**Kick-off: robotic boxing sparring partner**

Our coaches run boxing sessions in clubs and company gyms. Human sparring partners are hard to find and tire. We want a stationary opponent with a head, a torso and two gloved arms that takes punches and throws them. We'll build ten a year for our own crews, who must be able to repair it on site with hand tools and trade parts.

What it must do:
- Throw a punch, out and back, in 1.5 s or less, with only one arm out at a time. A coach sets the pace without training.
- Carry an ordinary 0.3 kg bag glove on each arm, and reach at least 550 mm from the shoulder.
- Suit boxers of different builds: one person sets the opponent's height anywhere from 1.75 to 1.95 m, to the nearest 50 mm.
- Give way when an arm is blocked or caught: no more than 100 N of steady push at the glove, and no whip when it is let go.
- Withstand a 150 N sideways parry on the outstretched glove.
- Stay standing under a steady 300 N push anywhere on the chest, and a 200 N pull at the shoulders in a clinch. Halls don't let us fix anything to the floor.
- Have a head that yields to a punch and comes back.

Limits:
- Floor space 1.0 by 1.0 m, with the floor in front left to the boxer's feet.
- 150 kg ready for use. Two people carry it, so no more than 60 kg in one lift.
- 230 V socket, 350 W. Electrical equipment to EN 60204-1, with a stop in reach of both boxer and coach.
- Indoor halls, sweat, up to four hours a day.
- 6,000 euros each for parts and labour.

We have our own wood, metal and sewing shop. Regular suppliers do castings, mouldings, printed parts, machining, cut sheet, springs, circuit boards and finishing.

The designer's answer:

**1. What the loads ask**

The worst arm load is the 150 N parry. At the longest reach I plan, 0.675 m, it puts 150 × 0.675 = 100 N m on the shoulder. The worst stand load is 300 N at the top of the chest with the torso raised, 1.64 m above the floor: about 490 N m. Ten machines a year at 6,000 euros rule out moulds and robot joints.

**2. One motor an arm, through a crank**

Servo joints at shoulder and elbow would need four drives, controllers and software. They lose on price and on repair in a gym. I take one 12 V windscreen-wiper gearmotor for each arm: 50 rpm, 6 N m, 25 N m stalled.

- Need: a 1 kg forearm at 0.45 m and a 3.3 kg upper arm at 0.1 m (estimates) ask about 5 N m at mid-stroke. There the elbow's return spring adds 86 N × 28 mm × 32/28 = 2.8 N m, so about 7.8 N m in all.
- Directly on the shoulder, 6 N m falls short, and the motor would have to reverse.
- A 45 mm crank, 140 mm link and 70 mm rocker turn one revolution into an 80° swing out and back. At mid-stroke the link's line passes 63 mm from the shoulder's axis and 45 mm from the motor's, which gives 6 × 63/45 = 8.4 N m. The motor's axis lies 150 mm from the shoulder's. As 45 + 150 is less than 140 + 70, the crank can turn all the way round.

**3. The elbow follows by rope**

A second such motor at the elbow would add 1.95 kg × 9.81 × 0.345 m = 6.6 N m at the shoulder, which the drive hasn't got. Instead a 2 mm wire rope runs from a fixed 32 mm radius quadrant to a 28 mm pulley on the forearm. The swing opens the elbow by 80 × 32/28 = 91°, and a tension spring folds it back. A second spring in the rope opens from 107 N, so a hit glove doesn't snatch the rope. Turning the quadrant in its slots sets the reach from 630 to 675 mm.

**4. A blocked arm slips**

A torsion spring in the drive would yield too, but wound through 80° to 15 N m it stores 10 J and whips the arm on release. A slip clutch stores nothing. A stainless disc runs between two phenolic linings under three springs of 188 N: 564 N × 0.3 × 2 faces × 0.044 m = 15 N m. The glove moves at least 300 mm for each radian of shoulder swing, so it pushes with about 50 N. Rubber-buffered stops 2° past each end of the swing slip the clutch back into time at the next stroke.

**5. Shoulder and arm against the parry**

- Axle: 20 mm, 42CrMo4, fixed. 100 N m gives 127 MPa. Two 6004 bearings 85 mm apart carry 1.2 kN each.
- Wheel: acetal, 136 mm, carrying clutch and arm. An 8 mm steel plate joins it to the arm.
- Upper arm: 25 × 2 mm tube, 122 MPa at its root.
- Forearm: one 12 × 1.5 mm tube bent double, its legs 48 mm apart in the direction of the parry.
- Shoulder axes rise 28° outward, so the fists travel inward.

**6. Standing up without floor bolts**

The base is a 900 mm square of 18 mm plywood, with feet 820 mm apart. It reaches only 124 mm in front of the post's centre, as far as the chest. Another 26 mm would gain about 20 N on a pull, but take floor from the boxer's feet. Without ballast the 52 kg machine tips at a push of about 210 N from the front, and at a pull of only about 47 N. Gym plates of 90 kg in all, two of 20 kg and one of 5 kg on each side, would hold a pull of only about 90 N under the post. Set 380 mm behind it, they give:
- push at 1.64 m: (90 × 9.81 × 0.356 + 52 × 9.81 × 0.67)/1.64 = about 400 N
- pull at 1.63 m: (90 × 9.81 × 0.464 + 52 × 9.81 × 0.15)/1.63 = about 300 N

**7. Height, head and padding**

A 40 × 2 mm square mast slides in a 285 mm sleeve inside a plywood post. A 10 mm index pin gives six heights, 50 mm apart. A 200 N gas spring carries most of the roughly 25 kg torso, and a star knob clamps out the rattle. The chest push puts about 60 MPa on the mast at a pin hole.

The neck is a coil spring of 8 mm wire, nearly close wound, which stiffens once its coils meet. A slack safety rope runs inside. A pine block in the head spreads a punch over the foam. Foam covers chest, flanks, arms and fists. Flank plates and two rear guards keep sweater and hands off the linkage.

**8. Power, timing and leads**

A 12 V, 29 A supply (348 W) feeds one motor at a time. A cam on each crank lifts a switch by 2.5 mm, which holds the other arm parked. Dials set speed, pause and round length, so there is no software. Two stop buttons in series, on the post's front and on the control box, drop one relay. Mains stays in the box on the post. The motor leads rise through bushings and hang in a loop between two clips, which takes up the 250 mm of height travel.

**Making ten a year**

- Plywood boards: routed flat, post joints rebated and screwed.
- Brackets, motor plates, chassis, cover, flank guards: laser-cut and bent, so one thickness each, with reliefs where bends meet.
- Crank, link, rocker, arm plates: laser-cut flat, then drilled, countersunk or milled where needed.
- Mast, bars, arm tubes: sawn stock. Forearm: tube bent round one radius.
- Axles, pins, hubs, wheels, pulleys: turned, then milled or drilled where needed.
- Clutch linings: routed from sheet.
- Foam fists, shoulders and head: milled in terraces. Leather, knit or tape draws the steps smooth.
- Rear guard: HDPE formed over a simple buck.
- Bought: motors, supply, switches, bearings, gas spring, weights, gloves, sweater.

**Assembly and service**

1. Fit feet, pegs and brackets to the base, then the post's front and sides.
2. Weld mast, shoulder bars and motor plates. Fit motors, cranks, axles, then wheels with clutches and links.
3. Slide on the guide and gas spring, bolt the column into the post and close the back.
4. Fit control box, neck and padded chest, then load the plates.
5. Fit arms, stops and ropes. Trim the ropes and test blocking, then push on the arms' foam.
6. Add guards, sweater, gloves and head.

For service, the sweater comes off and two screws free each rear guard. The panel's leads are long enough to lay the cover beside the box.

**Check against the brief**

- Punch in 1.5 s: 1.2 s at the motor's rated speed; to be timed under load, as the 7.8 N m asked is an estimate and leaves only 0.6 of the 8.4 N m for friction.
- One arm out at a time: met while both arms run free, missed once one is caught. The switches watch the cranks, so an arm caught on its way back can still be out when the other starts. A switch worked by each arm itself must keep the other parked until it is home, and the board must give a late arm the next stroke. If both are late, one must first be pushed home by hand. The switch's place beside the clutch and the way for its lead have to be worked out.
- Pace by dial: each arm has a speed and a pause dial, but use without training isn't shown. The cover has scales and no names yet; these must be engraved, then tried by a coach new to the machine.
- Glove 0.3 kg, reach 550 mm: met, 630 mm as first set.
- Height 1.75 to 1.95 m: met, 1.73 to 1.98 m in 50 mm steps. The gas spring leaves one person about 25 × 9.81 - 200 = 45 N to lift.
- Blocked arm under 100 N: about 50 N worked for the clutch alone; to be tested, as the arm's weight adds to it on the way back and dry friction drifts.
- No whip: missed for the forearm. Folded right up by hand from full reach, it stretches the rope's spring by about 59 mm and stores some 18 J. That is the price of sparing the rope. Pulled open from guard, it stretches its return spring by about 47 mm and stores some 4 J. A one-way damper beside the rope's spring must slow the first return, and another at the elbow the second; their sizes have to be worked out and both releases tested.
- Parry 150 N: worked stresses stay below 130 MPa, before the effect of notches; to be proof-loaded.
- Push 300 N, pull 200 N: met against tipping, with a third to spare on a push from the front. From the side a stiff base holds 142 × 9.81 × 0.41/1.64 = 348 N; without the 5 kg plates it would be 324 N. The base board flexes, so that push is to be tested.
- Yielding head: to be tested. The neck has no hard stop, and the hardest punches must show whether it needs one.
- Floor space: met, 0.9 by 0.9 m. Floor in front: met, as the base ends below the chest.
- Mass: to be weighed. The estimate is 142 kg, 8 kg under the limit. Plates of 10 kg in place of the 5 kg ones would make it 152 kg. To carry: met by estimate, 52 kg without plates.
- 230 V, 350 W: met. One stalled motor takes 20 A × 12 V = 240 W, which leaves 110 W for the supply's losses and the relays.
- A stop in reach: met, 0.8 m up on the post's front for the boxer and 0.6 m up on the box's side for the coach.
- EN 60204-1: missed. Both stops act through one relay, so a welded contact would defeat them. Two contactors in series must replace that relay, in a longer control box, with mirror contacts that bar a restart once one has welded. Their type, for a stalled motor's 20 A at 12 V DC, and the box's layout have to be worked out, and the whole then assessed. A stop also leaves an arm where it is, though it can be pushed aside through the clutch.
- Four hours a day: to be tested for motor heat, lining wear and fatigue of the elbow ropes and springs.
- Sweat: to be tested. Blackened axles, pins and springs would be the first to rust. They are coated with zinc flake instead, except on seats and the close-wound elbow springs, which get grease, and on the elbow pins' running faces, which get oil.
- Repair on site: partly met. Motors, bearings, switches and elbow springs are trade parts. The control board, the clutch linings and the clutch and neck springs are made to order and must be kept in stock, and a crank needs a puller to leave its cone. Whether stocked spares may stand in for trade parts is still to be asked of the buyer.
- 6,000 euros: not costed; parts and labour must be added up before release. Wiper motors, flat-cut parts and the lack of software serve it.

The price of the single crank is that each arm throws only one kind of punch.

**To do next**

1. Work out the arms' own switches, the elbow dampers and the two contactors with their longer box, and add the names on the cover. The model that follows has none of them yet.
2. Hold its release until all four are in and tested, and parts and labour are added up.

design.py (build123d, millimetres) builds the pieces and their assembly, and ends with product, the parts list, where each made piece names the folder of its shop programs. Its other words: bodies: what moves as one, the first standing still; joins: how the copies of a body hold; joints: a tree, each at 0 in the pose drawn; after: joints that move first; holds_by: the pair that keeps a setting, or hand, or load; stops: copies that meet at the end of a range; loops: pins that close a linkage; couples: gears, screws, belts and cables; followers: pushed along until they touch; springs: their two ends; cables: drawn only; order: each copy with the way it comes from, and how far; show: about six seconds of the product at work; comes_out: pulls right out; flexes: a piece that bends as the hinge; slings: cloth or cord fast to two bodies; carries: the load of its use; yearly: how many are made in a year; spec: the ratings, loads, sizes and flows of such a product; drives: what moves each axis; tools: tool points with their payload. Part 1 of 5:

FILE: design.py
import functools
import math
from bisect import bisect
from itertools import accumulate

from build123d import *


# Punching Pro sparring robot. It faces -y; its left arm (side 1) is at +x, its right arm (side -1) at -x.
LEFT, RIGHT = 1, -1
SIDES = (LEFT, RIGHT)
UP, DOWN = (Align.CENTER, Align.CENTER, Align.MIN), (Align.CENTER, Align.CENTER, Align.MAX)

# ---- Skeleton
POST_W, POST_D = 210, 180
POST_TOP = 1000  # height above the floor
MAST_Y = 15
SHOULDER_X, SHOULDER_Z, SHOULDER_TILT = 178, 1377, 28  # the outer end of each shoulder axis is raised, so the fist travels inward
UPPER_ARM, ELBOW_TWIST, GLOVE_ROLL = 345, 24, 16
GUARD_SWING, GUARD_FLEX = 8, 141  # shoulder and elbow with the motor parked
CRANK_ANGLE = {LEFT: 12, RIGHT: 111}
NECK_Z, NECK_LEAN, NECK_TILT = 1355, 28, 35

# ---- Base and post
FOOT_H, FOOT_PITCH = 25, 820
BASE_W, BASE_T, BASE_R, BASE_Y = 900, 18, 40, 326  # it ends below the chest, and leaves the floor in front to the boxer
DECK = FOOT_H + BASE_T
WEIGHT_D, WEIGHT_T, WEIGHT_AT, STACK = 350, 30, (270, 380), 2  # 20 kg plates with a 1 inch bore, far enough back to hold a pull in a clinch
SMALL_WEIGHT = (220, 20)  # diameter and thickness of the 5 kg plate on each stack, for a push from the side
PEG_D, PEG_H = 25, 110
PLY, REBATE, BACK_RISE = 15, 5, 50
POST_H = POST_TOP - DECK
POST_SCREW_Z = (150, 519, 888)
WOOD_HOLE, WOOD_SINK, PILOT_D, PILOT_L = 4, 7.2, 2.5, 28  # for the 3.5 wood screws
M4_HOLE, M4_SINK, M5_HOLE, M5_SINK, M6_HOLE, M6_SINK = 4.5, 9.2, 5.5, 11.4, 6.6, 13.6  # for ISO 10642 heads
HAND_HOLE = 80  # to reach the height plunger
STEEL, BEND_R = 4, 4  # brackets, trays and motor plates
BRACKET_L, BRACKET_FOOT, BRACKET_H, BRACKET_BOLT_X, BRACKET_BOLT_Z, BRACKET_BOLT_Y = 150, 45, 110, 24, 85, (-50, 0, 50)
POST_BOLT_X, POST_BOLT_DROP = 76, 22  # the bolts lie so far under their tray's top
CLIP_SCREW = (-80, 935)  # the small screw in the front holds the harness clip
FRONT_STOP_Z, FRONT_STOP_LEAD, LEAD_HOLE = 800, 18, 8  # the boxer's own emergency stop, for a glove or a knee
CHEST_CLIP_Z = 1075  # a second clip takes the loop's pull off the motor plugs

# ---- Mast and its guide
TRAY_Z, TRAY_W, TRAY_FLANGE, TRAY_HOLE = (994, 735), 176, 38, 9
RISER_AT, RISER_HOLE, LOOP_AT, LOOP_HOLE = (-64.5, 42), 32, (0, -38), 40  # the harness rises here, loops, and enters the waist there
GUIDE, GUIDE_Z = 45, 715
MAST, MAST_Z, TUBE_WALL, TUBE_R = 40, 435, 2, 4
PIN_Z, PIN_HOLE, PIN_BOSS_D, PIN_BOSS_L, HEIGHT_STEP, HEIGHTS = 880, 11, 25, 25, 50, 6
HEIGHT_TRAVEL = HEIGHT_STEP * (HEIGHTS - 1)
COLLAR_H, COLLAR_HOLE = 26, 8.5  # the upper collar keeps a finger's room over the post
COLLAR_Z = (POST_TOP + COLLAR_H / 2, GUIDE_Z - HEIGHT_TRAVEL - COLLAR_H / 2)
LOCK_Z, LOCK_ANGLE, LOCK_BLOCK, LOCK_HOLE = 800, 45, (22, 50, 26, 16), 30  # a screw presses the mast into the sleeve's far corner; its block's start, end, width and height
STRUT_EYE_Z, STRUT_FOOT, STRUT_SCREW = 18, (60, 36, 32), (19, 24)  # the gas spring's bracket: width, depth and height
STRUT_SPACER = (14, 8.4, 12)  # two keep its upper eye in the middle of the mast

# ---- Shoulder, in its own frame: x down the hanging arm, y to the back, z out along the axis
BAR, BAR_WALL, BAR_END, AXLE_BOLT_Z, AXLE_BOLT_HOLE = 30, 2.5, -118, (-130, -148), 6.2
BAR_ROOT = (MAST / 2 - SHOULDER_X) / math.cos(math.radians(SHOULDER_TILT))
AXLE_D, SPIGOT_D, SPIGOT_END, AXLE_COLLAR, AXLE_END = 20, 24.6, -160, 4, 34  # from bar that is sold quenched and tempered
AXLE_THREAD, THREAD_Z, RELIEF_D, RELIEF_W = 12, 12.5, 9.4, 3  # where the axle's M12 ends
BEARING_D, BEARING_W, BEARING_Z, ABUTMENT_D, SPACER_D, SPACER_WALL = 42, 12, (-111, -26), 25, 25, 2  # 6004-2RS
BEARING_PRESS, BEARING_FLOAT, RING_SHOULDER_D = 0.09, 1, 36  # the outer bearing is held both ways; the inner one floats as the acetal grows
WHEEL_D, WHEEL_T, WHEEL_FACE, BOSS_D, BOSS_END, WHEEL_BORE = 136, 18, -14, 55, -112, 26
WHEEL_BACK = WHEEL_FACE - WHEEL_T
ARM_SCREW_R, ARM_SCREW_ANGLES = 50, (-62, 40, 105, 155)
STOP_R, STOP_ARM_T, STOP_HUB_D, STOP_PIN_D, OVERTRAVEL = 48, 8, 34, 16, 2  # the stop pin stands above the axle
WELD_CHAMFER = 3  # the hub is welded to the stop arm from the outer face only, and dressed flush
STOP_BUFFER = (20, 12, 8)  # outside, bore and length
STROKE, MID_STROKE = 80, 73  # shoulder swing for half a turn of the crank; the crank's angle when the arm is half way out
CRANK_THROW, ROCKER_THROW, LINK_LENGTH = 45, 70, 140
LEVER_T, CRANK_Z, LINK_Z, ROCKER_Z, LINK_W = 6, -166, -150, -107, 26  # crank, link and rocker
BALL_D, BALL_W, BALL_RING_W, BALL_SPHERE_D, BALL_PRESS = 16, 8, 5, 13, 0.03  # GE 8 C: the link follows whatever welding has left out of line
ROCKER_TUBE_D, ROCKER_TUBE_WALL, ROCKER_PLAY, END_PLAY = 60, 3, 0.4, 0.2  # bored after welding
# The give is a slip clutch. 3 x 190 N on two faces, at a radius of 44 and a friction of 0.3: the arm yields at 15 N m either way, and its stops bring it back in time at the next stroke
LINING_D, LINING_BORE, LINING_T, DISC_D, DISC_T, PRESSURE_RING_T = 134, 70, 3, 104, 4, 6
DOG_W, DOG_PLAY, DOG_SLOT = 10, 0.3, 9  # the disc's four dogs float in slots of the rocker tube
STUD_R, STUD_ANGLES = 58, (80, 200, 320)
CLUTCH_SPRING_D, CLUTCH_WIRE, CLUTCH_COILS, CLUTCH_FREE, CLUTCH_FITTED = 12.5, 2, 6, 33, 25  # 23.5 N/mm
DISC_Z = WHEEL_BACK - LINING_T - DISC_T
PRESSURE_RING_Z = DISC_Z - LINING_T - PRESSURE_RING_T
PIN_D, PIN_PLAY, PIN_SHOULDER_D, PIN_SPIGOT_D, CLIP_GROOVE_D, CLIP_GROOVE_W = 8, 0.03, 16, 10, 6, 0.8  # for DIN 6799 6
MOTOR_X, MOTOR_Y, MOTOR_BOLT_R, MOTOR_BOLT_ANGLES, MOTOR_HOLE = 140, 54, 25, (60, 180, 300), 6.2  # wiper motor, three M6 on a 50 circle
PLATE_Z, PLATE_END, PLATE_BACK, PLATE_FLANGE, CHEST_SCREW_X, CHEST_SCREW_Z = -184, 180, 92, 38, (32, 90), -160
FLANGE_END, PLATE_TOE, PLATE_R = 105, -35, 10  # flange and front corner stay well inside the chest board
PLATE_FACE = PLATE_Z + STEEL
LEAD_WINDOW_AT, LEAD_WINDOW = (120, -14), 16
GUSSET_X, GUSSET_Z, GUSSET_Y = 70, 56, 6
CAM_R, CAM_DWELL_R, CAM_T, CAM_BORE, ROLLER_ANGLE = 16.5, 14, 12.5, 12.2, 240  # its flat faces the switch while the motor is parked
CAM_SCREW_R = 12  # it is screwed to the crank, which clocks it
SWITCH_AT, SWITCH_TURN = (113.2, 33.4), -30

# ---- Arm
QUADRANT_R, PULLEY_R, ROPE_D, ROPE_GROOVE_W, RIM = 32, 28, 2, 2.4, 5  # to the middle of the rope, and from there to the rim
QUADRANT_T, REACH_SCREW_R, REACH_SCREW_ANGLE, REACH_SLOT, REACH_SET = 10, 25, 60, 12.5, -7.5  # turning the quadrant trims the rope, and sets the reach from 630 to 675
NIPPLE_D, NIPPLE_L, NIPPLE_HOLE, ENTRY_W, PULLEY_ANCHOR, ROPE_EYE_R = 6, 10, 6.2, 3, 100, 6  # the rope drops in through a slot in one flange
KEEPER_D, KEEPER_L, KEEPER_HOLE, KEEPER_GAP = 4, 20, 3.97, 0.7  # a pin beside each rim keeps a slack rope in its groove
YIELD_D, YIELD_WIRE, YIELD_L, YIELD_AT = 20, 3.2, 133, 135  # a spring in the rope opens from 107 N, and holds it under 530 N however the glove is hit
ARM_PLATE_T, ARM_TUBE_D, ARM_TUBE_WALL, ARM_TUBE_FROM, ARM_SEAT, ARM_PLATE_R = 8, 25, 2, 50, 50, 30
TONGUE_T, TONGUE_R, TONGUE_L, TONGUE_HORNS = 16, 14, 35, [(-20, -30), (0, -30), (26, 20), (4, 41), (-6, 41)]
TONGUE_LAP, TONGUE_PRONG, TONGUE_PLAY = 25, 8, 0.2  # two prongs take the arm's tube between them
HAIRPIN_D, HAIRPIN_WALL, HAIRPIN_R, HAIRPIN_FROM, HAIRPIN_TO = 12, 1.5, 24, 50, 238  # ends 80 behind the glove's face
FORK, CHEEK_T, CHEEK_R, CHEEK_W, CHEEK_LAP, CHEEK_HOLE_X = 22, 6, 15, 22, 20, 28  # FORK is half the gap between the cheeks
ELBOW_PIN_D, ELBOW_SCREW_ANGLE, NECKING_D, NECKING_L, ELBOW_CLIP = 12, -45, 10.5, 5.4, (9, 18.5, 1.1)  # a set screw holds the pin by a groove; DIN 6799 9
FLEX_LIMITS, ELBOW_STOP_R, ELBOW_STOP_ANGLE, ELBOW_STOP_L, ELBOW_STOP_PRESS = (25, 148), 24, 60, 55, 0.03  # a buffer between the cheeks meets the tongue's horns
ELBOW_BUFFER = (18, 10, 16)  # outside, bore and length
PULLEY_T, ROPE_Z = 13.5, -14.5
ANCHOR_AT, HOOK_Z, HOOK_GROOVE_D, HOOK_HOLE = (94, -38), 7.3, 5.5, 5.2  # pins of the return spring
RETURN_D, RETURN_WIRE = 12.5, 1.8
FORMER_FROM, FORMER_T, FORMERS, RETURN_WAY = 105, 25, 6, (-37, -24, 3)  # foam all along the upper arm; the return spring's way through it

# ---- Neck and chest
NECK_SPRING_D, NECK_WIRE, NECK_SPRING_L = 50, 8, 130
CUP_D, CUP_H, CUP_FLOOR, CUP_RECESS, CUP_HOLE, NECK_COILS = 62, 18, 6, 2, 4, 13  # nearly close wound: the coils meet at 20 degrees of bend, and the neck stiffens
CLAMP_H, CLAMP_PLAY, CLAMP_LUG, CLAMP_SLIT, CLAMP_SCREW_Y = 16, 0.1, (24, 44), 3, 36  # a slit ring on each cup grips two turns; only its closed half is welded
NECK_TOP = 2 * CUP_FLOOR + NECK_SPRING_L
STEM_D, STEM_WALL, STEM_L = 20, 2, 150
CHEST_Y, CHEST_T = -65, 12  # back of the chest board
CHEST_OUTLINE = [(65, 1026), (65, 1050), (108, 1125), (142, 1225), (135, 1320), (85, 1392)]  # half width and height
WAIST_W, WAIST_BACK, WAIST_R, WAIST_SCREW_X = 200, 50, 60, 45
WAIST_Z = POST_TOP + COLLAR_H
GUARD_Z, GUARD_FROM, GUARD_T, GUARD_POST_Z, GUARD_POST_D = (1100, 1262), 55, 3, (1200, 1250), 12  # keeps the sweater off the cranks
GUARD_THREAD = 12  # M4
UPPER_GUARD_Y, UPPER_GUARD, UPPER_POST_Z = 113, [(148, 1266), (100, 1385)], (1285, 1335)  # keeps it off the rockers and clutches; half width and height
FLANK_AT, FLANK_LEAN, FLANK_FLARE = (131.5, 1186), 16, 16  # a plate on each edge of the chest board shuts the flank as far as the rear guard
FLANK_FOOT, FLANK_W, FLANK_L, FLANK_SCREW_X, FLANK_SCREW_Y = 32, 112, (160, 124), -20, (-50, 0, 50)  # its length in front and at the back
FLANK_PAD = [(-10, 0), (104, 0), (104, 3), (70, 12), (0, 16), (-10, 12)]  # along the plate, and out from it

# ---- Control box on the back of the post, in its own frame: x to the robot's right, y up, z to the back
BOX_Z, BOX_W, BOX_L, BOX_H, BOX_T, BOX_LIP = 480, 202, 440, 86, 2, 22
BOX_SCREWS = [(-80, -198), (80, -70), (-80, 70), (80, 70)]
COVER_SCREW_Y, COVER_SCREW_Z = (-170, 170), 14
SUPPLY_AT, GROMMET_AT, EARTH_AT, INLET_AT = (-36, -62), (-RISER_AT[0], -10), (73.5, -120), (62, 44)
BOARD_W, BOARD_L, BOARD_T, BOARD_Y, BOARD_LIFT = 180, 120, 1.6, 152, 8
BOARD_HOLES = [(x, y) for x in (-85, 0, 85) for y in (-38, 55)]
MOTOR_TERMINAL_X, TERMINAL_Y, PLUG_Y, CAM_PLUG_X, CAM_PLUG_Y = 53, -50, 52, 68, 2  # on the board
PLUG_X = dict(zip(("left speed", "left pause", "left on", "front stop", "round", "start", "right on", "right pause", "right speed", "stop"), (-72, -56, -40, -30, -20, 14, 28, 42, 57, 73)))
LOOP_LANES, LOOP_PITCH, LOOP_END, LOOP_Z = (-45, 18), 2.5, 45, (64, 46)  # the panel's leads hang in loops, so that the cover can be laid beside the box
DIALS = [(-60, 180), (-60, 135), (0, 180), (60, 135), (60, 180)]  # left speed, left pause, round time, right pause, right speed
DIAL_TICKS, DIAL_SWEEP, TICK_R = 11, 300, (14, 18)
ARM_SWITCHES, START_AT, STOP_AT = [(-60, 92), (60, 92)], (0, 135), (122, 44)
HARNESS_D = 10  # 4 x 2.5 + 2 x 0.5 mm2
VENT, VENT_PITCH, VENTS = (60, 4), 10, [(-36, 8), (36, -100)]  # over the supply's fan, and low down

# ---- Clothes, head and gloves. Rows: place along the body, two limits across, two limits through, fullness, widest line
CLOTH = 2
HEM, WAISTBAND = (1002, -114, 114, -96.5, 68, 4.5, -10), (1018, -111, 111, -93.5, 65, 4.5, -10)  # the rolled hem, and the ribbed band above it
RIB_PITCH, RIB_DEPTH, BLOUSE = 5, 0.6, 5  # the body hangs over the band with an edge of this radius
TORSO = [(1058, -119, 119, -100, 77, 4.2, -5),
         (1082, -129, 129, -103, 96, 3.6, 15), (1125, -153, 153, -112, 140, (3.6, 3.2), 35), (1175, -173, 173, -119, 152, (3.6, 3), 35), (1220, -187, 187, -122, 152, (3.4, 2.9), 35),
         (1275, -193, 193, -124, 152, (3.2, 2.8), 35), (1330, -196, 196, -120, 142, 2.7, 25), (1385, -198, 198, -102, 130, 2.6, 18), (1425, -186, 186, -74, 110, 2.5, 18),
         (1452, -160, 160, -42, 86, 2.4, 22), (1468, -112, 112, -10, 66, 2.2, 28), (1474, -60, 60, 14, 48, 2, 30)]
ARMHOLE_Z, ARMHOLE_R, SEAM_GAP = -46, 70, 1
NECKLINE, NECKLINE_AT, NECKLINE_DIP = (62, 84), (0, -3, 1440), 29  # half width and half depth; centre; slope down to the front
ELBOW_BALL = 45
SLEEVE = [(-113, -16, 16, -62, -40, 2, -55), (-107, -38, 38, -70, -14, 2, -55), (-90, -68, 68, -78, 13, 2, -55), (-58, -96, 96, -80, 34, 2, -55), (-10, -110, 110, -80, 47, 2, -55),
          (35, -105, 105, -78, 56, 2, -52), (82, -86, 86, -68, 53, 2, -38), (130, -64, 64, -50, 44, 2.1, -16), (165, -53, 53, -43, 33, 2.2, -5), (220, -53, 53, -43, 33, 2.2, -5),
          (280, -53, 53, -43, 33, 2.2, -5), (325, -ELBOW_BALL, ELBOW_BALL, -ELBOW_BALL, ELBOW_BALL, 2, 0), (UPPER_ARM + ELBOW_BALL, -ELBOW_BALL, ELBOW_BALL, -ELBOW_BALL, ELBOW_BALL, 2, 0)]
SLEEVE_ENDS = dict(start=(1, "flat"), end=(ELBOW_BALL, "dome"))
CUFF = [(-30, 38), (-12, 48), (5, 49), (35, 44), (60, 41), (75, 37), (85, 33)]  # the pushed-up sleeve: place along the forearm, mean radius
FOLD_DEPTH, FOLD_PITCH, FOLD_WANDER = 3, 30, 7
GLOVE = [(130, -27, 27, -34, 34, 2.4), (169, -45, 41, -37, 41, 2.4), (217, -60, 61, -41, 54, 2.4), (262, -66, 72, -52, 54, 2.4), (296, -68, 67, -72, 52, 2.4), (350, -66, 62, -78, 44, 2.3)]
KNUCKLES = 46  # depth of the rounded striking face
FIST = [(170, -33, 33, -27, 27, 2.4), (217, -34, 34, -40, 40, 2.3), (262, -36, 36, -46, 46, 2.3), (322, -35, 35, -46, 46, 2.2)]  # the foam hand in the mitt
FIST_END, FIST_T, MITT_WALL = 34, 45, 2.5
WRIST_SEAM_X, PIPING_D, PIPING_Z, PIPING_TURN = 146, 2.6, -14, 310  # the seam across the wrist, and the one between back and palm
STITCH_ROWS, STITCH_FROM, STITCH_ROLL, STITCH, THREAD = ((48, 26, 330), (28, 12, 313)), 154, 27, 5, 1.4  # each U: half width at the knuckles and at the wrist, and its tip
STRAP_X, STRAP_T, STRAP_TAB = (174, 204), 2, (22, 16, 20)
THUMB_ROOT, THUMB_TIP, THUMB_R = (235, -38, -26), (285, -48, -91), (20, 7)
WRIST_BAND_W, WRIST_BAND_T = 9, 3
HEAD_AT, HEAD_LEAN, TAPE = (0, -108, 1502), 6, 1.4
SKULL_W, SKULL_Y, SKULL_Z, SKULL_R, SKULL_HOLE = 60, (-28, 55), (30, 170), 12, 20.5  # a wooden block on the stem spreads a punch over the foam
CORE_T = 70  # the slab for each half of the head
FIRST_TERRACE, TERRACE, TERRACE_ARC = 18, 4, 25  # foam is milled in terraces; the tape, knit or leather lies on their edges and draws them smooth
CAP_ROW, CAP_Z, CAP_GRIP = (95, -74, 74, -70, 49, 2), (-42, 50), 1  # the foam shoulder fills the sleeve, and is pushed over the wheel's rim
CAP_ROOMS, CAP_WAYS = [(WHEEL_D - CAP_GRIP, -4), (126, 15), (68, 23), (26, 36)], [(118, -4), (90, 14)]  # diameter or width, and how far out each reaches
# The breast is carved in bevels, which the cloth draws smooth. Corners: the centres of the outline's arcs; bevels: the height at which each ends, and its angle from upright
PAD_T, BREAST_R, BREAST_CORNERS, BREAST_BEVELS = 12, 55, [(38, 1172), (75, 1235), (68, 1310)], [(3, 0), (24, 60)]
HEAD = [(-3, -40, 40, -26, 105, 2.6, 36), (7, -50, 50, -44, 113, 2.6, 28), (22, -60, 60, -58, 117, (2.7, 2.4), 20), (42, -68, 68, -67, 116, (2.7, 2.2), 14), (75, -72, 72, -71, 112, (2.6, 2.1), 6),
        (110, -73, 73, -73, 105, (2.5, 2), 2), (140, -73, 73, -73, 98, (2.4, 2), 0), (160, -73, 73, -73, 93, (2.3, 2), 0), (226, -72, 72, -72, 89, (2.3, 2), 0)]
CROWN = 54  # depth of the head's rounded top
TAPE_LAPS, LAP_STEP = ((20, 6, 16), (52, -5, 18), (86, 4, 16), (116, -3, 12), (170, -7, 14), (198, 8, 10)), 0.5  # height, slope and width of each turn that lies under its neighbours
EYE_Z, EYE_H, EYE_FROM, EYE_TO, EYE_T = 146, 19, 14, 64, 0.5  # degrees round the face from its middle
NECK_COVER = [(-96, -57, 57, 42, 162, (2.4, 2), 118), (-44, -48, 48, 19, 150, (2.4, 2), 102), (8, -39, 39, 13, 105, (2.4, 2), 67)]  # in the head's frame
COVER_T, COVER_HEM = 1, -88
ZIP_FORK, ZIP_END, ZIP_SPREAD, ZIP_PITCH = -36, -98, 13, 2.5

# ---- Catalogue units, to their data sheets
SINTERED_BUSH_FLANGED_BORE = 12  # shaft diameter
SINTERED_BUSH_FLANGED_OD = 18  # outside diameter
SINTERED_BUSH_FLANGED_L = 8  # length in all, flange included
SINTERED_BUSH_FLANGED_FLANGE = 24  # flange diameter
SINTERED_BUSH_FLANGED_T = 3  # flange thickness
SINTERED_BUSH_FLANGED_CH = 0.4  # chamfers


def make_sintered_bush_flanged_bush():
    with BuildPart() as bush:
        with Locations((0, 0, SINTERED_BUSH_FLANGED_T - SINTERED_BUSH_FLANGED_L)):
            Cylinder(SINTERED_BUSH_FLANGED_OD / 2, SINTERED_BUSH_FLANGED_L, align=(Align.CENTER, Align.CENTER, Align.MIN))
        Cylinder(SINTERED_BUSH_FLANGED_FLANGE / 2, SINTERED_BUSH_FLANGED_T, align=(Align.CENTER, Align.CENTER, Align.MIN))
        Cylinder(SINTERED_BUSH_FLANGED_BORE / 2, 3 * SINTERED_BUSH_FLANGED_L, mode=Mode.SUBTRACT)
        rims = bush.edges().filter_by(GeomType.CIRCLE).group_by(Axis.Z)
        chamfer(rims[0] + rims[-1], SINTERED_BUSH_FLANGED_CH)
    return bush.part


PARALLEL_KEY_B = 6  # width
PARALLEL_KEY_H = 6  # height
PARALLEL_KEY_L = 22  # length over the round ends
PARALLEL_KEY_CHAMFER = 0.3  # chamfer of the long edges


def make_parallel_key_key():
    with BuildPart() as key:
        with BuildSketch():
            SlotOverall(PARALLEL_KEY_L, PARALLEL_KEY_B)
        extrude(amount=PARALLEL_KEY_H)
        chamfer(key.faces().sort_by(Axis.Z)[0].edges() + key.faces().sort_by(Axis.Z)[-1].edges(), PARALLEL_KEY_CHAMFER)
    return key.part


EXTERNAL_CIRCLIP_T = 2  # ring thickness
EXTERNAL_CIRCLIP_LUG = 7.2  # height of the lugs, across the ring
EXTERNAL_CIRCLIP_B = 5.4  # ring's width opposite the gap
EXTERNAL_CIRCLIP_HOLE = 2.5  # plier holes
EXTERNAL_CIRCLIP_WIDE = 5.0  # width of a lug, along the ring
EXTERNAL_CIRCLIP_GROOVE = 52  # groove diameter
EXTERNAL_CIRCLIP_GAP = 6.8  # gap between the lugs, fitted


def make_external_circlip_ring():
    inner = EXTERNAL_CIRCLIP_GROOVE / 2  # it sits on the groove's floor
    across = EXTERNAL_CIRCLIP_GAP / 2 + EXTERNAL_CIRCLIP_WIDE / 2  # from the middle to a plier hole
    with BuildPart() as ring:
        with BuildSketch() as flat:
            with Locations((0, 0.2 * EXTERNAL_CIRCLIP_B)):
                Circle(inner + 0.8 * EXTERNAL_CIRCLIP_B)  # off centre: the ring thins towards its lugs
            with Locations((-across, -0.6 * inner), (across, -0.6 * inner)):
                Rectangle(EXTERNAL_CIRCLIP_WIDE, inner + EXTERNAL_CIRCLIP_LUG, align=(Align.CENTER, Align.MAX))
            Circle(inner + EXTERNAL_CIRCLIP_LUG, mode=Mode.INTERSECT)
            Circle(inner, mode=Mode.SUBTRACT)
            Rectangle(EXTERNAL_CIRCLIP_GAP, inner + 2 * EXTERNAL_CIRCLIP_LUG, align=(Align.CENTER, Align.MAX), mode=Mode.SUBTRACT)
            fillet(flat.vertices(), 0.15 * EXTERNAL_CIRCLIP_B)
            down = math.sqrt((inner + EXTERNAL_CIRCLIP_LUG - EXTERNAL_CIRCLIP_HOLE) ** 2 - across**2)
            with Locations((-across, -down), (across, -down)):
                Circle(EXTERNAL_CIRCLIP_HOLE / 2, mode=Mode.SUBTRACT)  # for the pliers
        extrude(amount=EXTERNAL_CIRCLIP_T)
    return ring.part


LARGE_WASHER_HOLE = 8.4  # hole
LARGE_WASHER_D = 24  # outer diameter
LARGE_WASHER_T = 2  # thickness


def make_large_washer_washer():
    with BuildPart() as washer:
        Cylinder(LARGE_WASHER_D / 2, LARGE_WASHER_T, align=(Align.CENTER, Align.CENTER, Align.MIN))
        fillet(washer.edges().filter_by(GeomType.CIRCLE).sort_by(Axis.Z)[-1], 0.2 * LARGE_WASHER_T)  # the punch rolls one edge over
        Hole(LARGE_WASHER_HOLE / 2)
    return washer.part


RUBBER_FOOT_D = 50  # diameter at the product
RUBBER_FOOT_D2 = 43  # diameter at the floor
RUBBER_FOOT_H = 25  # height
RUBBER_FOOT_HOLE = 6.4  # hole for the screw
RUBBER_FOOT_SINK = 13  # recess for the screw's head
RUBBER_FOOT_SEAT = 7.0  # from the product to the face under the screw's head
RUBBER_FOOT_WASHER = 14.6  # washer's outside diameter


def make_rubber_foot_foot():
    with BuildPart() as foot:
        with Locations((0, 0, -RUBBER_FOOT_H / 2)):
            Cone(RUBBER_FOOT_D2 / 2, RUBBER_FOOT_D / 2, RUBBER_FOOT_H)
        fillet(foot.edges().group_by(Axis.Z)[0], 0.08 * RUBBER_FOOT_H + 0.3)
        with Locations((0, 0, -RUBBER_FOOT_H / 2)):
            Cylinder(RUBBER_FOOT_HOLE / 2, RUBBER_FOOT_H, mode=Mode.SUBTRACT)
        with Locations((0, 0, -(RUBBER_FOOT_H + RUBBER_FOOT_SEAT) / 2)):
            Cylinder(RUBBER_FOOT_SINK / 2, RUBBER_FOOT_H - RUBBER_FOOT_SEAT, mode=Mode.SUBTRACT)
        with Locations((0, 0, 0.5 - RUBBER_FOOT_SEAT)):
            Cylinder(RUBBER_FOOT_WASHER / 2, 1, mode=Mode.SUBTRACT)  # the washer, moulded in
    return foot.part


def make_rubber_foot_washer():
    with BuildPart() as washer:
        with Locations((0, 0, 0.5 - RUBBER_FOOT_SEAT)):
            Cylinder(RUBBER_FOOT_WASHER / 2, 1)
            Cylinder(RUBBER_FOOT_HOLE / 2, 1, mode=Mode.SUBTRACT)
    return washer.part


INDEX_PLUNGER_D = 16  # body's thread
INDEX_PLUNGER_PITCH = 1.5  # thread pitch, fine
INDEX_PLUNGER_PIN = 10  # pin diameter, hardened, -0.02 to -0.05
INDEX_PLUNGER_TRAVEL = 8  # the pin stands out by, and draws back by
INDEX_PLUNGER_THREAD = 26  # thread length under the hexagon
INDEX_PLUNGER_AF = 19  # hexagon across flats
INDEX_PLUNGER_HEX = 8  # hexagon height
INDEX_PLUNGER_KNOB = 31  # knob diameter
INDEX_PLUNGER_KNOBH = 29  # knob height


def make_index_plunger_body():
    with BuildPart() as body:
        Cylinder(INDEX_PLUNGER_D / 2, INDEX_PLUNGER_THREAD, align=(Align.CENTER, Align.CENTER, Align.MAX))
        chamfer(body.edges().group_by(Axis.Z)[0], 0.6 * INDEX_PLUNGER_PITCH)
        with BuildSketch():
            RegularPolygon(INDEX_PLUNGER_AF / 2, 6, major_radius=False)
        extrude(amount=INDEX_PLUNGER_HEX)
        Cylinder(INDEX_PLUNGER_PIN / 2 + 0.03, 4 * INDEX_PLUNGER_THREAD, mode=Mode.SUBTRACT)
    return body.part


def make_index_plunger_plunger():
    low, r = INDEX_PLUNGER_HEX + 0.3, INDEX_PLUNGER_KNOB / 2  # the knob's underside
    with BuildPart() as plunger:
        with Locations((0, 0, -INDEX_PLUNGER_THREAD - INDEX_PLUNGER_TRAVEL)):
            Cylinder(INDEX_PLUNGER_PIN / 2, INDEX_PLUNGER_THREAD + INDEX_PLUNGER_TRAVEL + low + 1, align=(Align.CENTER, Align.CENTER, Align.MIN))
        chamfer(plunger.edges().group_by(Axis.Z)[0], 0.08 * INDEX_PLUNGER_PIN)
        with BuildSketch(Plane.XZ):
            with BuildLine():
                neck = Spline((0.62 * r, low), (0.94 * r, low + 0.55 * INDEX_PLUNGER_KNOBH), tangents=((-0.1, 1), (1, 0.9)))
                rim = ThreePointArc(neck @ 1, (r, low + 0.65 * INDEX_PLUNGER_KNOBH), (0.93 * r, low + 0.76 * INDEX_PLUNGER_KNOBH))
                crown = Spline(rim @ 1, (0, low + INDEX_PLUNGER_KNOBH), tangents=((-0.6, 0.5), (-1, 0)))
                Polyline(crown @ 1, (0, low), neck @ 0)
            make_face()
        revolve(axis=Axis.Z)
    return plunger.part


MICROSWITCH_LEVER_L = 27.8  # body length
MICROSWITCH_LEVER_H = 15.9  # body height
MICROSWITCH_LEVER_T = 10.3  # body thickness
MICROSWITCH_LEVER_HOLE = 3.1  # mounting holes
MICROSWITCH_LEVER_HX = 22.2  # holes' distance along the body
MICROSWITCH_LEVER_HY = 10.3  # holes' distance across the body
MICROSWITCH_LEVER_PLUNGER = 6.3  # plunger's place along the body, from its middle
MICROSWITCH_LEVER_FREE = 10.75  # plunger's top above the body's middle, free
MICROSWITCH_LEVER_TAB = 4.8  # width of the push-on terminals
MICROSWITCH_LEVER_TAB_T = 0.5  # terminals' thickness
MICROSWITCH_LEVER_TAB_L = 8  # terminals' length
MICROSWITCH_LEVER_HINGE = -11.5  # lever's hinge along the body, from its middle
MICROSWITCH_LEVER_TILT = 6.89  # lever's slope when free
MICROSWITCH_LEVER_LEVER = 25  # lever's length from its hinge to its tip or to the roller's axis
MICROSWITCH_LEVER_ROLLER = 4.8  # roller's diameter, 0 for a plain lever


def make_microswitch_lever_body():
    mid = MICROSWITCH_LEVER_T / 2
    with BuildPart() as body:
        with Locations((0, 0, mid)):
            Box(MICROSWITCH_LEVER_L, MICROSWITCH_LEVER_H, MICROSWITCH_LEVER_T)
        fillet(body.edges().filter_by(Axis.Z), 1)
        with Locations(*[(MICROSWITCH_LEVER_HINGE, MICROSWITCH_LEVER_H / 2 + 0.2, z) for z in (1.2, MICROSWITCH_LEVER_T - 1.2)]):
            Box(3, 2, 2.4)  # ears that hold the lever's pin
        with Locations((MICROSWITCH_LEVER_HINGE, MICROSWITCH_LEVER_H / 2 + 0.25, mid)):
            Cylinder(0.8, MICROSWITCH_LEVER_T - 2, mode=Mode.SUBTRACT)
        with Locations(*[(s * MICROSWITCH_LEVER_HX / 2, -s * MICROSWITCH_LEVER_HY / 2, mid) for s in (-1, 1)]):
            Cylinder(MICROSWITCH_LEVER_HOLE / 2, MICROSWITCH_LEVER_T, mode=Mode.SUBTRACT)
        with Locations((0, 0, MICROSWITCH_LEVER_T)):
            Box(14, 8, 0.5, mode=Mode.SUBTRACT)  # the sunk field for the ratings
        with Locations(Location((MICROSWITCH_LEVER_PLUNGER, MICROSWITCH_LEVER_H / 2, mid), (90, 0, 0))):
            Cylinder(2, 12, mode=Mode.SUBTRACT)
        with Locations((-9, -MICROSWITCH_LEVER_H / 2 - MICROSWITCH_LEVER_TAB_L / 2 + 0.5, mid)):
            Box(MICROSWITCH_LEVER_TAB_T, MICROSWITCH_LEVER_TAB_L + 1, MICROSWITCH_LEVER_TAB)  # common
        with Locations(*[(MICROSWITCH_LEVER_L / 2 + MICROSWITCH_LEVER_TAB_L / 2 - 0.5, y, mid) for y in (4.5, -1.5)]):
            Box(MICROSWITCH_LEVER_TAB_L + 1, MICROSWITCH_LEVER_TAB_T, MICROSWITCH_LEVER_TAB)  # normally closed, normally open
        with Locations(Location((-9, -MICROSWITCH_LEVER_H / 2 - MICROSWITCH_LEVER_TAB_L + 3, mid), (0, 90, 0))):
            Cylinder(0.8, 3, mode=Mode.SUBTRACT)
        with Locations(Location((MICROSWITCH_LEVER_L / 2 + MICROSWITCH_LEVER_TAB_L - 3, 1.5, mid), (90, 0, 0))):
            Cylinder(0.8, 9, mode=Mode.SUBTRACT)
    return body.part


def make_microswitch_lever_lever():
    hinge, mid = MICROSWITCH_LEVER_H / 2 + 0.25, MICROSWITCH_LEVER_T / 2
    with BuildPart() as lever:
        with Locations((MICROSWITCH_LEVER_HINGE, hinge, mid)):
            Cylinder(0.7, MICROSWITCH_LEVER_T - 2.2)  # the pin that it swings on
        with Locations(Location((MICROSWITCH_LEVER_HINGE, hinge, mid), (0, 0, MICROSWITCH_LEVER_TILT))):
            with Locations((MICROSWITCH_LEVER_LEVER / 2, 0.65, 0)):
                Box(MICROSWITCH_LEVER_LEVER, 0.5, 4.4)
            if MICROSWITCH_LEVER_ROLLER:
                with Locations(*[(MICROSWITCH_LEVER_LEVER, 0.4 + MICROSWITCH_LEVER_ROLLER / 4 + 0.5, z) for z in (-1.95, 1.95)]):
                    Box(3, MICROSWITCH_LEVER_ROLLER / 2 + 1, 0.5)  # cheeks
                with Locations((MICROSWITCH_LEVER_LEVER, 1.2 + MICROSWITCH_LEVER_ROLLER / 2, 0)):
                    Cylinder(MICROSWITCH_LEVER_ROLLER / 2, 3.2)  # the roller, which turns on its rivet
                    Cylinder(0.8, 5)
        with Locations(Location((MICROSWITCH_LEVER_PLUNGER, MICROSWITCH_LEVER_FREE + 0.1, mid), (90, 0, 0))):
            Cylinder(1.5, 4, align=(Align.CENTER, Align.CENTER, Align.MIN))  # the plunger, which goes down with the lever
    return lever.part


P_CLIP_D = 20  # diameter of the cable, pipe or hose that it holds
P_CLIP_W = 12  # width of the steel band
P_CLIP_T = 0.8  # thickness of the band
P_CLIP_LINER = 1.5  # thickness of the rubber under the band
P_CLIP_BEND = 1.5  # inner radius of the upper leg's bend
P_CLIP_HOLE = 5.3  # screw hole
P_CLIP_HX = 15.5  # from the bundle's axis to the screw
P_CLIP_END = 21.5  # from the bundle's axis to the legs' end
P_CLIP_RUN = 7.96  # straight rubber on the lower leg
P_CLIP_ARC = 299  # how far the rubber goes round the loop
P_CLIP_WIDE = 14.4  # width over the rubber


def make_p_clip_band():
    r, b = P_CLIP_D / 2 + P_CLIP_LINER + P_CLIP_T / 2, P_CLIP_BEND + P_CLIP_T / 2  # to the middle of the band: the loop, the upper leg's bend
    zl, zu = r + P_CLIP_T / 2, 1.5 * P_CLIP_T + 0.2
    fall = math.asin((zl - zu - b) / (r + b))
    xb = (r + b) * math.cos(fall)
    deg = math.degrees(fall)
    with BuildPart() as band:
        with BuildLine(Plane.XZ) as path:
            Line((P_CLIP_END, P_CLIP_T / 2), (0, P_CLIP_T / 2))
            CenterArc((0, zl), r, -90, -270 - deg)
            CenterArc((xb, zu + b), b, 180 - deg, 90 + deg)
            Line((xb, zu), (P_CLIP_END, zu))
        with BuildSketch(Plane(origin=(P_CLIP_END, 0, P_CLIP_T / 2), x_dir=(0, 1, 0), z_dir=(-1, 0, 0))):
            Rectangle(P_CLIP_W, P_CLIP_T)
        sweep(path=path.line)
        with Locations((P_CLIP_HX, 0)):
            Cylinder(P_CLIP_HOLE / 2, 10, mode=Mode.SUBTRACT)
        fillet(band.edges().filter_by(Axis.Z).group_by(Axis.X)[-1], 0.4 * P_CLIP_W)  # the legs' rounded ends
    return band.part


def make_p_clip_liner():
    r = P_CLIP_D / 2 + P_CLIP_LINER  # the band's inside
    zl = r + P_CLIP_T
    with BuildPart() as liner:
        with BuildSketch(Plane.YZ) as channel:  # a channel that grips the band's edges
            with Locations((0, (P_CLIP_T + P_CLIP_LINER - 0.8) / 2)):
                Rectangle(P_CLIP_WIDE, P_CLIP_T + P_CLIP_LINER + 0.8)
            with Locations((0, P_CLIP_T / 2)):
                Rectangle(P_CLIP_W + 0.1, P_CLIP_T + 0.1, mode=Mode.SUBTRACT)
            with Locations((0, -0.5)):
                Rectangle(P_CLIP_W - 4, 1.2, mode=Mode.SUBTRACT)
        extrude(amount=P_CLIP_RUN)
        revolve(channel.sketch, axis=Axis((0, 0, zl), (0, 1, 0)), revolution_arc=P_CLIP_ARC)
        split(bisect_by=Plane.XY)  # the screw presses the lips flat on the face below
    return liner.part


POWER_SUPPLY_ENCLOSED_L = 215  # length
POWER_SUPPLY_ENCLOSED_W = 115  # width
POWER_SUPPLY_ENCLOSED_H = 30  # height
POWER_SUPPLY_ENCLOSED_HOLES = [[-75.0, -25.0], [-75.0, 25.0], [75.0, -25.0], [75.0, 25.0]]  # threaded holes in the base, x and y
POWER_SUPPLY_ENCLOSED_THREAD = 4  # their thread
POWER_SUPPLY_ENCLOSED_SCREW_IN = 4  # how deep a screw may enter the base
POWER_SUPPLY_ENCLOSED_ENDS = 9  # screw terminals
POWER_SUPPLY_ENCLOSED_PITCH = 9.5  # terminals, centre to centre
POWER_SUPPLY_ENCLOSED_STEP = 17  # length of the terminals' end
POWER_SUPPLY_ENCLOSED_VENTS = [14, 12]  # ventilation holes along and across
POWER_SUPPLY_ENCLOSED_VENT_X = 26.5  # middle of the ventilation holes
POWER_SUPPLY_ENCLOSED_FAN = [60]  # fan diameter; none if it cools by itself


def make_power_supply_enclosed_supply():
    edge = POWER_SUPPLY_ENCLOSED_L / 2 - POWER_SUPPLY_ENCLOSED_STEP  # the cover ends here, the terminals begin
    side = -POWER_SUPPLY_ENCLOSED_W / 2 + 3 + POWER_SUPPLY_ENCLOSED_ENDS * POWER_SUPPLY_ENCLOSED_PITCH / 2  # middle of the terminals
    low = Align.CENTER, Align.CENTER, Align.MIN
    with BuildPart() as supply:
        with Locations((-POWER_SUPPLY_ENCLOSED_STEP / 2, 0, 0)):
            Box(POWER_SUPPLY_ENCLOSED_L - POWER_SUPPLY_ENCLOSED_STEP, POWER_SUPPLY_ENCLOSED_W, POWER_SUPPLY_ENCLOSED_H, align=low)
        Box(POWER_SUPPLY_ENCLOSED_L, POWER_SUPPLY_ENCLOSED_W, 1.5, align=low)
        with Locations((edge + POWER_SUPPLY_ENCLOSED_STEP / 2 - 1, side, 0)):
            Box(POWER_SUPPLY_ENCLOSED_STEP - 2, POWER_SUPPLY_ENCLOSED_ENDS * POWER_SUPPLY_ENCLOSED_PITCH + 1.5, POWER_SUPPLY_ENCLOSED_H - 13, align=low)
        with Locations(*[(edge + POWER_SUPPLY_ENCLOSED_STEP / 2 - 1, side + (k - POWER_SUPPLY_ENCLOSED_ENDS / 2) * POWER_SUPPLY_ENCLOSED_PITCH, 0) for k in range(POWER_SUPPLY_ENCLOSED_ENDS + 1)]):
            Box(POWER_SUPPLY_ENCLOSED_STEP - 2, 1.5, POWER_SUPPLY_ENCLOSED_H - 5, align=low)
        with Locations(*[(edge + POWER_SUPPLY_ENCLOSED_STEP / 2, side + (k + 0.5 - POWER_SUPPLY_ENCLOSED_ENDS / 2) * POWER_SUPPLY_ENCLOSED_PITCH, POWER_SUPPLY_ENCLOSED_H - 13) for k in range(POWER_SUPPLY_ENCLOSED_ENDS)]):
            Cylinder(POWER_SUPPLY_ENCLOSED_PITCH * 0.35, 2.5, align=low)  # terminal screws
        with Locations(*[(edge + POWER_SUPPLY_ENCLOSED_STEP / 2, side + (k + 0.5 - POWER_SUPPLY_ENCLOSED_ENDS / 2) * POWER_SUPPLY_ENCLOSED_PITCH, POWER_SUPPLY_ENCLOSED_H - 10.5) for k in range(POWER_SUPPLY_ENCLOSED_ENDS)]):
            Box(POWER_SUPPLY_ENCLOSED_PITCH * 0.6, 1, 1.6, mode=Mode.SUBTRACT)
        with Locations(Location((edge, POWER_SUPPLY_ENCLOSED_W / 2 - 5, POWER_SUPPLY_ENCLOSED_H / 2), (0, 90, 0))):
            Cylinder(2.5, 4, align=low)  # trims the output voltage
        with Locations((POWER_SUPPLY_ENCLOSED_VENT_X, 0, POWER_SUPPLY_ENCLOSED_H)):
            with GridLocations(8, 8, *POWER_SUPPLY_ENCLOSED_VENTS):
                Cylinder(2.5, 2, mode=Mode.SUBTRACT)
        for fan in POWER_SUPPLY_ENCLOSED_FAN:
            with BuildSketch(Plane.XY.offset(POWER_SUPPLY_ENCLOSED_H)):
                with Locations((-POWER_SUPPLY_ENCLOSED_L / 2 + fan / 2 + 8, 0)):
                    for r in (1, 0.78, 0.56):
                        Circle(r * fan / 2)
                        Circle(r * fan / 2 - 4, mode=Mode.SUBTRACT)
                    Rectangle(fan, 3, mode=Mode.SUBTRACT)
                    Rectangle(3, fan, mode=Mode.SUBTRACT)
            extrude(amount=-1, mode=Mode.SUBTRACT)
        with Locations(*[(x, y, 0) for x, y in POWER_SUPPLY_ENCLOSED_HOLES]):
            Cylinder(POWER_SUPPLY_ENCLOSED_THREAD / 2, POWER_SUPPLY_ENCLOSED_SCREW_IN, align=low, mode=Mode.SUBTRACT)
    return supply.part


def make_power_supply_enclosed_terminal_cover():
    edge = POWER_SUPPLY_ENCLOSED_L / 2 - POWER_SUPPLY_ENCLOSED_STEP
    with BuildPart() as cover:
        with Locations((edge + 0.3, -POWER_SUPPLY_ENCLOSED_W / 2 + 3 + POWER_SUPPLY_ENCLOSED_ENDS * POWER_SUPPLY_ENCLOSED_PITCH / 2, POWER_SUPPLY_ENCLOSED_H - 0.5)):
            Box(POWER_SUPPLY_ENCLOSED_STEP - 0.3, POWER_SUPPLY_ENCLOSED_ENDS * POWER_SUPPLY_ENCLOSED_PITCH + 1.5, 1.2, align=(Align.MIN, Align.CENTER, Align.MAX))
        with Locations((POWER_SUPPLY_ENCLOSED_L / 2, -POWER_SUPPLY_ENCLOSED_W / 2 + 3 + POWER_SUPPLY_ENCLOSED_ENDS * POWER_SUPPLY_ENCLOSED_PITCH / 2, POWER_SUPPLY_ENCLOSED_H - 0.5)):
            Box(1.2, POWER_SUPPLY_ENCLOSED_ENDS * POWER_SUPPLY_ENCLOSED_PITCH + 1.5, 7, align=(Align.MAX, Align.CENTER, Align.MAX))
    return cover.part


IEC_INLET_SWITCH_W = 31  # overall width
IEC_INLET_SWITCH_H = 51.5  # overall height
IEC_INLET_SWITCH_CORE = 31  # width of the flange without its screw lugs
IEC_INLET_SWITCH_T = 3  # flange thickness
IEC_INLET_SWITCH_CUT_W = 27.5  # cut-out width
IEC_INLET_SWITCH_CUT_H = 47.5  # cut-out height
IEC_INLET_SWITCH_CUT_R = 2  # largest corner radius of the cut-out
IEC_INLET_SWITCH_SCREWS = []  # screws from the middle, along x; none if it snaps in
IEC_INLET_SWITCH_SCREW = 3.4  # screw hole, countersunk for M3
IEC_INLET_SWITCH_CLIPS = [-1, 1]  # sides with a snap, -1 and 1; none if it is screwed
IEC_INLET_SWITCH_PANEL = 2  # panel thickness (snap-in: exact, screwed: the most)
IEC_INLET_SWITCH_INLET_Y = -13.5  # middle of the inlet from the middle of the cut-out
IEC_INLET_SWITCH_FUSE_Y = [0.3]  # middle of the fuse drawer; none without a fuse
IEC_INLET_SWITCH_SWITCH_Y = 14  # middle of the switch
IEC_INLET_SWITCH_TILT = 9  # the rocker's tilt to either side
IEC_INLET_SWITCH_BEHIND = 24  # depth of the body behind the panel's outside
IEC_INLET_SWITCH_TAB = 4.8  # tab width, 0.8 thick
IEC_INLET_SWITCH_TAB_L = 8  # tab length

def make_iec_inlet_switch_inlet():
    floor = IEC_INLET_SWITCH_T - 16.5  # the pins stand on it
    with BuildPart() as inlet:
        with BuildSketch():
            RectangleRounded(IEC_INLET_SWITCH_CORE, IEC_INLET_SWITCH_H, 2)
            for x in IEC_INLET_SWITCH_SCREWS:
                with Locations((x, 0)):
                    Circle(IEC_INLET_SWITCH_W / 2 - abs(x))
            make_hull()
        extrude(amount=IEC_INLET_SWITCH_T)
        with BuildSketch():
            RectangleRounded(IEC_INLET_SWITCH_CUT_W - 0.4, IEC_INLET_SWITCH_CUT_H - 0.4, IEC_INLET_SWITCH_CUT_R + 0.3)
        extrude(amount=-IEC_INLET_SWITCH_BEHIND)
        with BuildSketch(Plane.XY.offset(IEC_INLET_SWITCH_T)):
            with Locations((0, IEC_INLET_SWITCH_INLET_Y)):
                Polygon((-12.3, -8.3), (12.3, -8.3), (12.3, 3.3), (7.3, 8.3), (-7.3, 8.3), (-12.3, 3.3), align=None)
        extrude(amount=-16.5, mode=Mode.SUBTRACT)
        with Locations((-7, IEC_INLET_SWITCH_INLET_Y - 2, floor - 0.5), (7, IEC_INLET_SWITCH_INLET_Y - 2, floor - 0.5), (0, IEC_INLET_SWITCH_INLET_Y + 2, floor - 0.5)):
            Box(2, 4, 15.5, align=(Align.CENTER, Align.CENTER, Align.MIN))
        with Locations((-7, IEC_INLET_SWITCH_INLET_Y - 2, -IEC_INLET_SWITCH_BEHIND), (7, IEC_INLET_SWITCH_INLET_Y - 2, -IEC_INLET_SWITCH_BEHIND), (0, IEC_INLET_SWITCH_INLET_Y + 2, -IEC_INLET_SWITCH_BEHIND), *[(x, IEC_INLET_SWITCH_SWITCH_Y + y, -IEC_INLET_SWITCH_BEHIND) for x in (-4, 4) for y in (-3.5, 3.5)]):
            Box(0.8, IEC_INLET_SWITCH_TAB, 2 * IEC_INLET_SWITCH_TAB_L)
        with Locations((0, IEC_INLET_SWITCH_SWITCH_Y, IEC_INLET_SWITCH_T)):
            Box(19.2, 13, 18, mode=Mode.SUBTRACT)  # the rocker's well
        for x in IEC_INLET_SWITCH_SCREWS:
            with Locations((x, 0, IEC_INLET_SWITCH_T)):
                CounterSinkHole(IEC_INLET_SWITCH_SCREW / 2, 3.2)
        for side in IEC_INLET_SWITCH_CLIPS:  # snaps that spring out behind the panel
            with BuildSketch(Plane.XZ):
                Polygon((side * (IEC_INLET_SWITCH_CUT_W / 2 - 0.5), -IEC_INLET_SWITCH_PANEL - 0.1), (side * (IEC_INLET_SWITCH_CUT_W / 2 + 1), -IEC_INLET_SWITCH_PANEL - 0.1), (side * (IEC_INLET_SWITCH_CUT_W / 2 - 0.5), -IEC_INLET_SWITCH_PANEL - 7), align=None)
            extrude(amount=4, both=True)
        for y in IEC_INLET_SWITCH_FUSE_Y:
            with BuildSketch(Plane.XY.offset(IEC_INLET_SWITCH_T)):
                with Locations((0, y)):
                    Rectangle(24, 8)
                    Rectangle(23, 7, mode=Mode.SUBTRACT)
                with Locations((0, y - 3)):
                    Rectangle(7, 2)  # notch to pull the drawer out
            extrude(amount=-1.5, mode=Mode.SUBTRACT)
    return inlet.part


def make_iec_inlet_switch_rocker():
    with BuildPart() as rocker:
        with BuildSketch(Plane.XZ):
            Polygon((-8.8, 3.2), (0, 1.8), (8.8, 3.2), (8.2, -3), (-8.2, -3), align=None)
        extrude(amount=6.3, both=True)
    return rocker.part.moved(Location((0, IEC_INLET_SWITCH_SWITCH_Y, IEC_INLET_SWITCH_T - 1), (0, -IEC_INLET_SWITCH_TILT, 0)))


RING_TERMINAL_HOLE = 4.3  # hole in the ring
RING_TERMINAL_B = 8.5  # ring's outer diameter
RING_TERMINAL_T = 0.8  # ring thickness
RING_TERMINAL_F = 7.8  # from the stud's axis to the sleeve
RING_TERMINAL_H = 10.5  # sleeve length
RING_TERMINAL_BARREL = 4.0  # barrel's outer diameter; its bore is BARREL - 2 T
RING_TERMINAL_BARRELL = 4.8  # barrel length
RING_TERMINAL_SLEEVE = 4.9  # sleeve diameter before crimping


def make_ring_terminal_terminal():
    with BuildPart() as terminal:
        with BuildSketch():
            Circle(RING_TERMINAL_B / 2)
            with Locations((RING_TERMINAL_F / 2 - 0.1, 0)):
                Rectangle(RING_TERMINAL_F - 0.2, 0.85 * RING_TERMINAL_BARREL)  # the neck, which runs into the barrel
            Circle(RING_TERMINAL_HOLE / 2, mode=Mode.SUBTRACT)
        extrude(amount=RING_TERMINAL_T)
        with BuildSketch(Plane.YZ.offset(RING_TERMINAL_F - 0.8)):
            with Locations((0, RING_TERMINAL_BARREL / 2)):
                Circle(RING_TERMINAL_BARREL / 2)
                Circle(RING_TERMINAL_BARREL / 2 - RING_TERMINAL_T, mode=Mode.SUBTRACT)
        extrude(amount=RING_TERMINAL_BARRELL)
    return terminal.part


def make_ring_terminal_sleeve():
    with BuildPart() as sleeve:
        with BuildSketch(Plane.YZ.offset(RING_TERMINAL_F)):
            with Locations((0, RING_TERMINAL_BARREL / 2)):
                Circle(RING_TERMINAL_SLEEVE / 2)
                Circle(RING_TERMINAL_BARREL / 2 + 0.03, mode=Mode.SUBTRACT)
        extrude(amount=RING_TERMINAL_H)
        fillet(sleeve.edges().filter_by(GeomType.CIRCLE).group_by(Axis.X)[-1].sort_by(SortBy.RADIUS)[-1], 0.2)
    return sleeve.part


POTENTIOMETER_D = 16.5  # body diameter
POTENTIOMETER_DEPTH = 8.5  # body depth behind the panel
POTENTIOMETER_BUSH = 7  # bush thread, major diameter
POTENTIOMETER_BUSH_L = 7  # bush length from the panel's back
POTENTIOMETER_SHAFT = 6  # shaft diameter
POTENTIOMETER_LEN = 20  # shaft's end from the panel's back
POTENTIOMETER_FLATS = [[4.5, 10]]  # flat on a D shaft: thickness left, length
POTENTIOMETER_SPLINES = []  # teeth round a splined, split shaft
POTENTIOMETER_SPLINE_L = 0  # length of the splines and the split
POTENTIOMETER_NUT = 10  # nut across flats
POTENTIOMETER_PANEL = 2  # panel thickness for which the nut is drawn
POTENTIOMETER_TAB_Y = 7.8  # locating tab, from the shaft's axis along x
POTENTIOMETER_LUG = 5  # lug spacing
POTENTIOMETER_REACH = 17.5  # lug ends from the shaft's axis
POTENTIOMETER_REAR_LUGS = []  # x of the built-in switch's lugs


def make_potentiometer_body():
    with BuildPart() as body:
        with Locations((0, 0, -POTENTIOMETER_DEPTH / 2)):
            Cylinder(POTENTIOMETER_D / 2, POTENTIOMETER_DEPTH)
        fillet(body.edges().sort_by(Axis.Z)[0], 0.8)
        with Locations((0, -POTENTIOMETER_REACH / 2 + 2.5, -2.6)):  # the track's board, with the lugs riveted on
            Box(3 * POTENTIOMETER_LUG - 1, POTENTIOMETER_REACH - 5, 1.4)
        with Locations(*[(x, -POTENTIOMETER_REACH / 2, -3.55) for x in (-POTENTIOMETER_LUG, 0, POTENTIOMETER_LUG)]):
            Box(2.2, POTENTIOMETER_REACH, 0.5)
        with Locations(*[(x, 1 - POTENTIOMETER_REACH, -3.55) for x in (-POTENTIOMETER_LUG, 0, POTENTIOMETER_LUG)]):
            Cylinder(0.6, 1, mode=Mode.SUBTRACT)
        for x in POTENTIOMETER_REAR_LUGS:  # lugs of the built-in switch
            with Locations((x, 0, -POTENTIOMETER_DEPTH - 2.5)):
                Box(2.2, 0.5, 5)
        with Locations((0, 0, POTENTIOMETER_BUSH_L / 2)):
            Cylinder(POTENTIOMETER_BUSH / 2, POTENTIOMETER_BUSH_L)
        chamfer(body.edges().sort_by(Axis.Z)[-1], 0.3)
        with Locations((POTENTIOMETER_TAB_Y, 0, 0.5)):
            Box(0.9, 2.4, 2)  # bent from the front plate
        with Locations((0, 0, -1.5)):
            Cylinder(POTENTIOMETER_SHAFT / 2 + 0.06, POTENTIOMETER_BUSH_L + 2, align=(Align.CENTER, Align.CENTER, Align.MIN), mode=Mode.SUBTRACT)
    return body.part


def make_potentiometer_shaft():
    with BuildPart() as shaft:
        with Locations((0, 0, POTENTIOMETER_LEN / 2 - 0.7)):
            Cylinder(POTENTIOMETER_SHAFT / 2, POTENTIOMETER_LEN + 1.4)
        chamfer(shaft.edges().sort_by(Axis.Z)[-1], 0.5)
        for thick, length in POTENTIOMETER_FLATS:
            with Locations((0, thick - POTENTIOMETER_SHAFT / 2 + 5, POTENTIOMETER_LEN - length / 2)):
                Box(10, 10, length, mode=Mode.SUBTRACT)
        for teeth in POTENTIOMETER_SPLINES:
            with Locations((0, 0, POTENTIOMETER_LEN - POTENTIOMETER_SPLINE_L / 2)):
                Box(1, 10, POTENTIOMETER_SPLINE_L, mode=Mode.SUBTRACT)  # the split lets the knob spring on
                with PolarLocations(POTENTIOMETER_SHAFT / 2, teeth, start_angle=180 / teeth):
                    Box(0.5, 0.4, POTENTIOMETER_SPLINE_L, mode=Mode.SUBTRACT)
    return shaft.part


def make_potentiometer_nut():
    with BuildPart() as nut:
        with BuildSketch(Plane.XY.offset(POTENTIOMETER_PANEL)):
            Circle(POTENTIOMETER_NUT / 2 + 0.8)  # washer
        extrude(amount=0.5)
        with BuildSketch(Plane.XY.offset(POTENTIOMETER_PANEL + 0.5)):
            RegularPolygon(POTENTIOMETER_NUT / 2, 6, major_radius=False)
        extrude(amount=2)
        with Locations((0, 0, POTENTIOMETER_PANEL)):
            Cylinder(POTENTIOMETER_BUSH / 2 + 0.03, 10, mode=Mode.SUBTRACT)
    return nut.part


CONTROL_KNOB_D = 25  # grip diameter
CONTROL_KNOB_SKIRT = 25  # diameter of the skirt, or of the grip where there is none
CONTROL_KNOB_H = 17  # height
CONTROL_KNOB_SHAFT = 6  # bore
CONTROL_KNOB_FLAT = 4.5  # from the flat to the far side of the bore; over SHAFT where there is no flat
CONTROL_KNOB_TEETH = 0  # teeth of the shaft's knurl, 0 for a smooth shaft
CONTROL_KNOB_DEPTH = 14  # how far the shaft enters, from the underside
CONTROL_KNOB_NUT = 21  # diameter of the hollow that covers the shaft's nut
CONTROL_KNOB_NUT_H = 3  # depth of that hollow
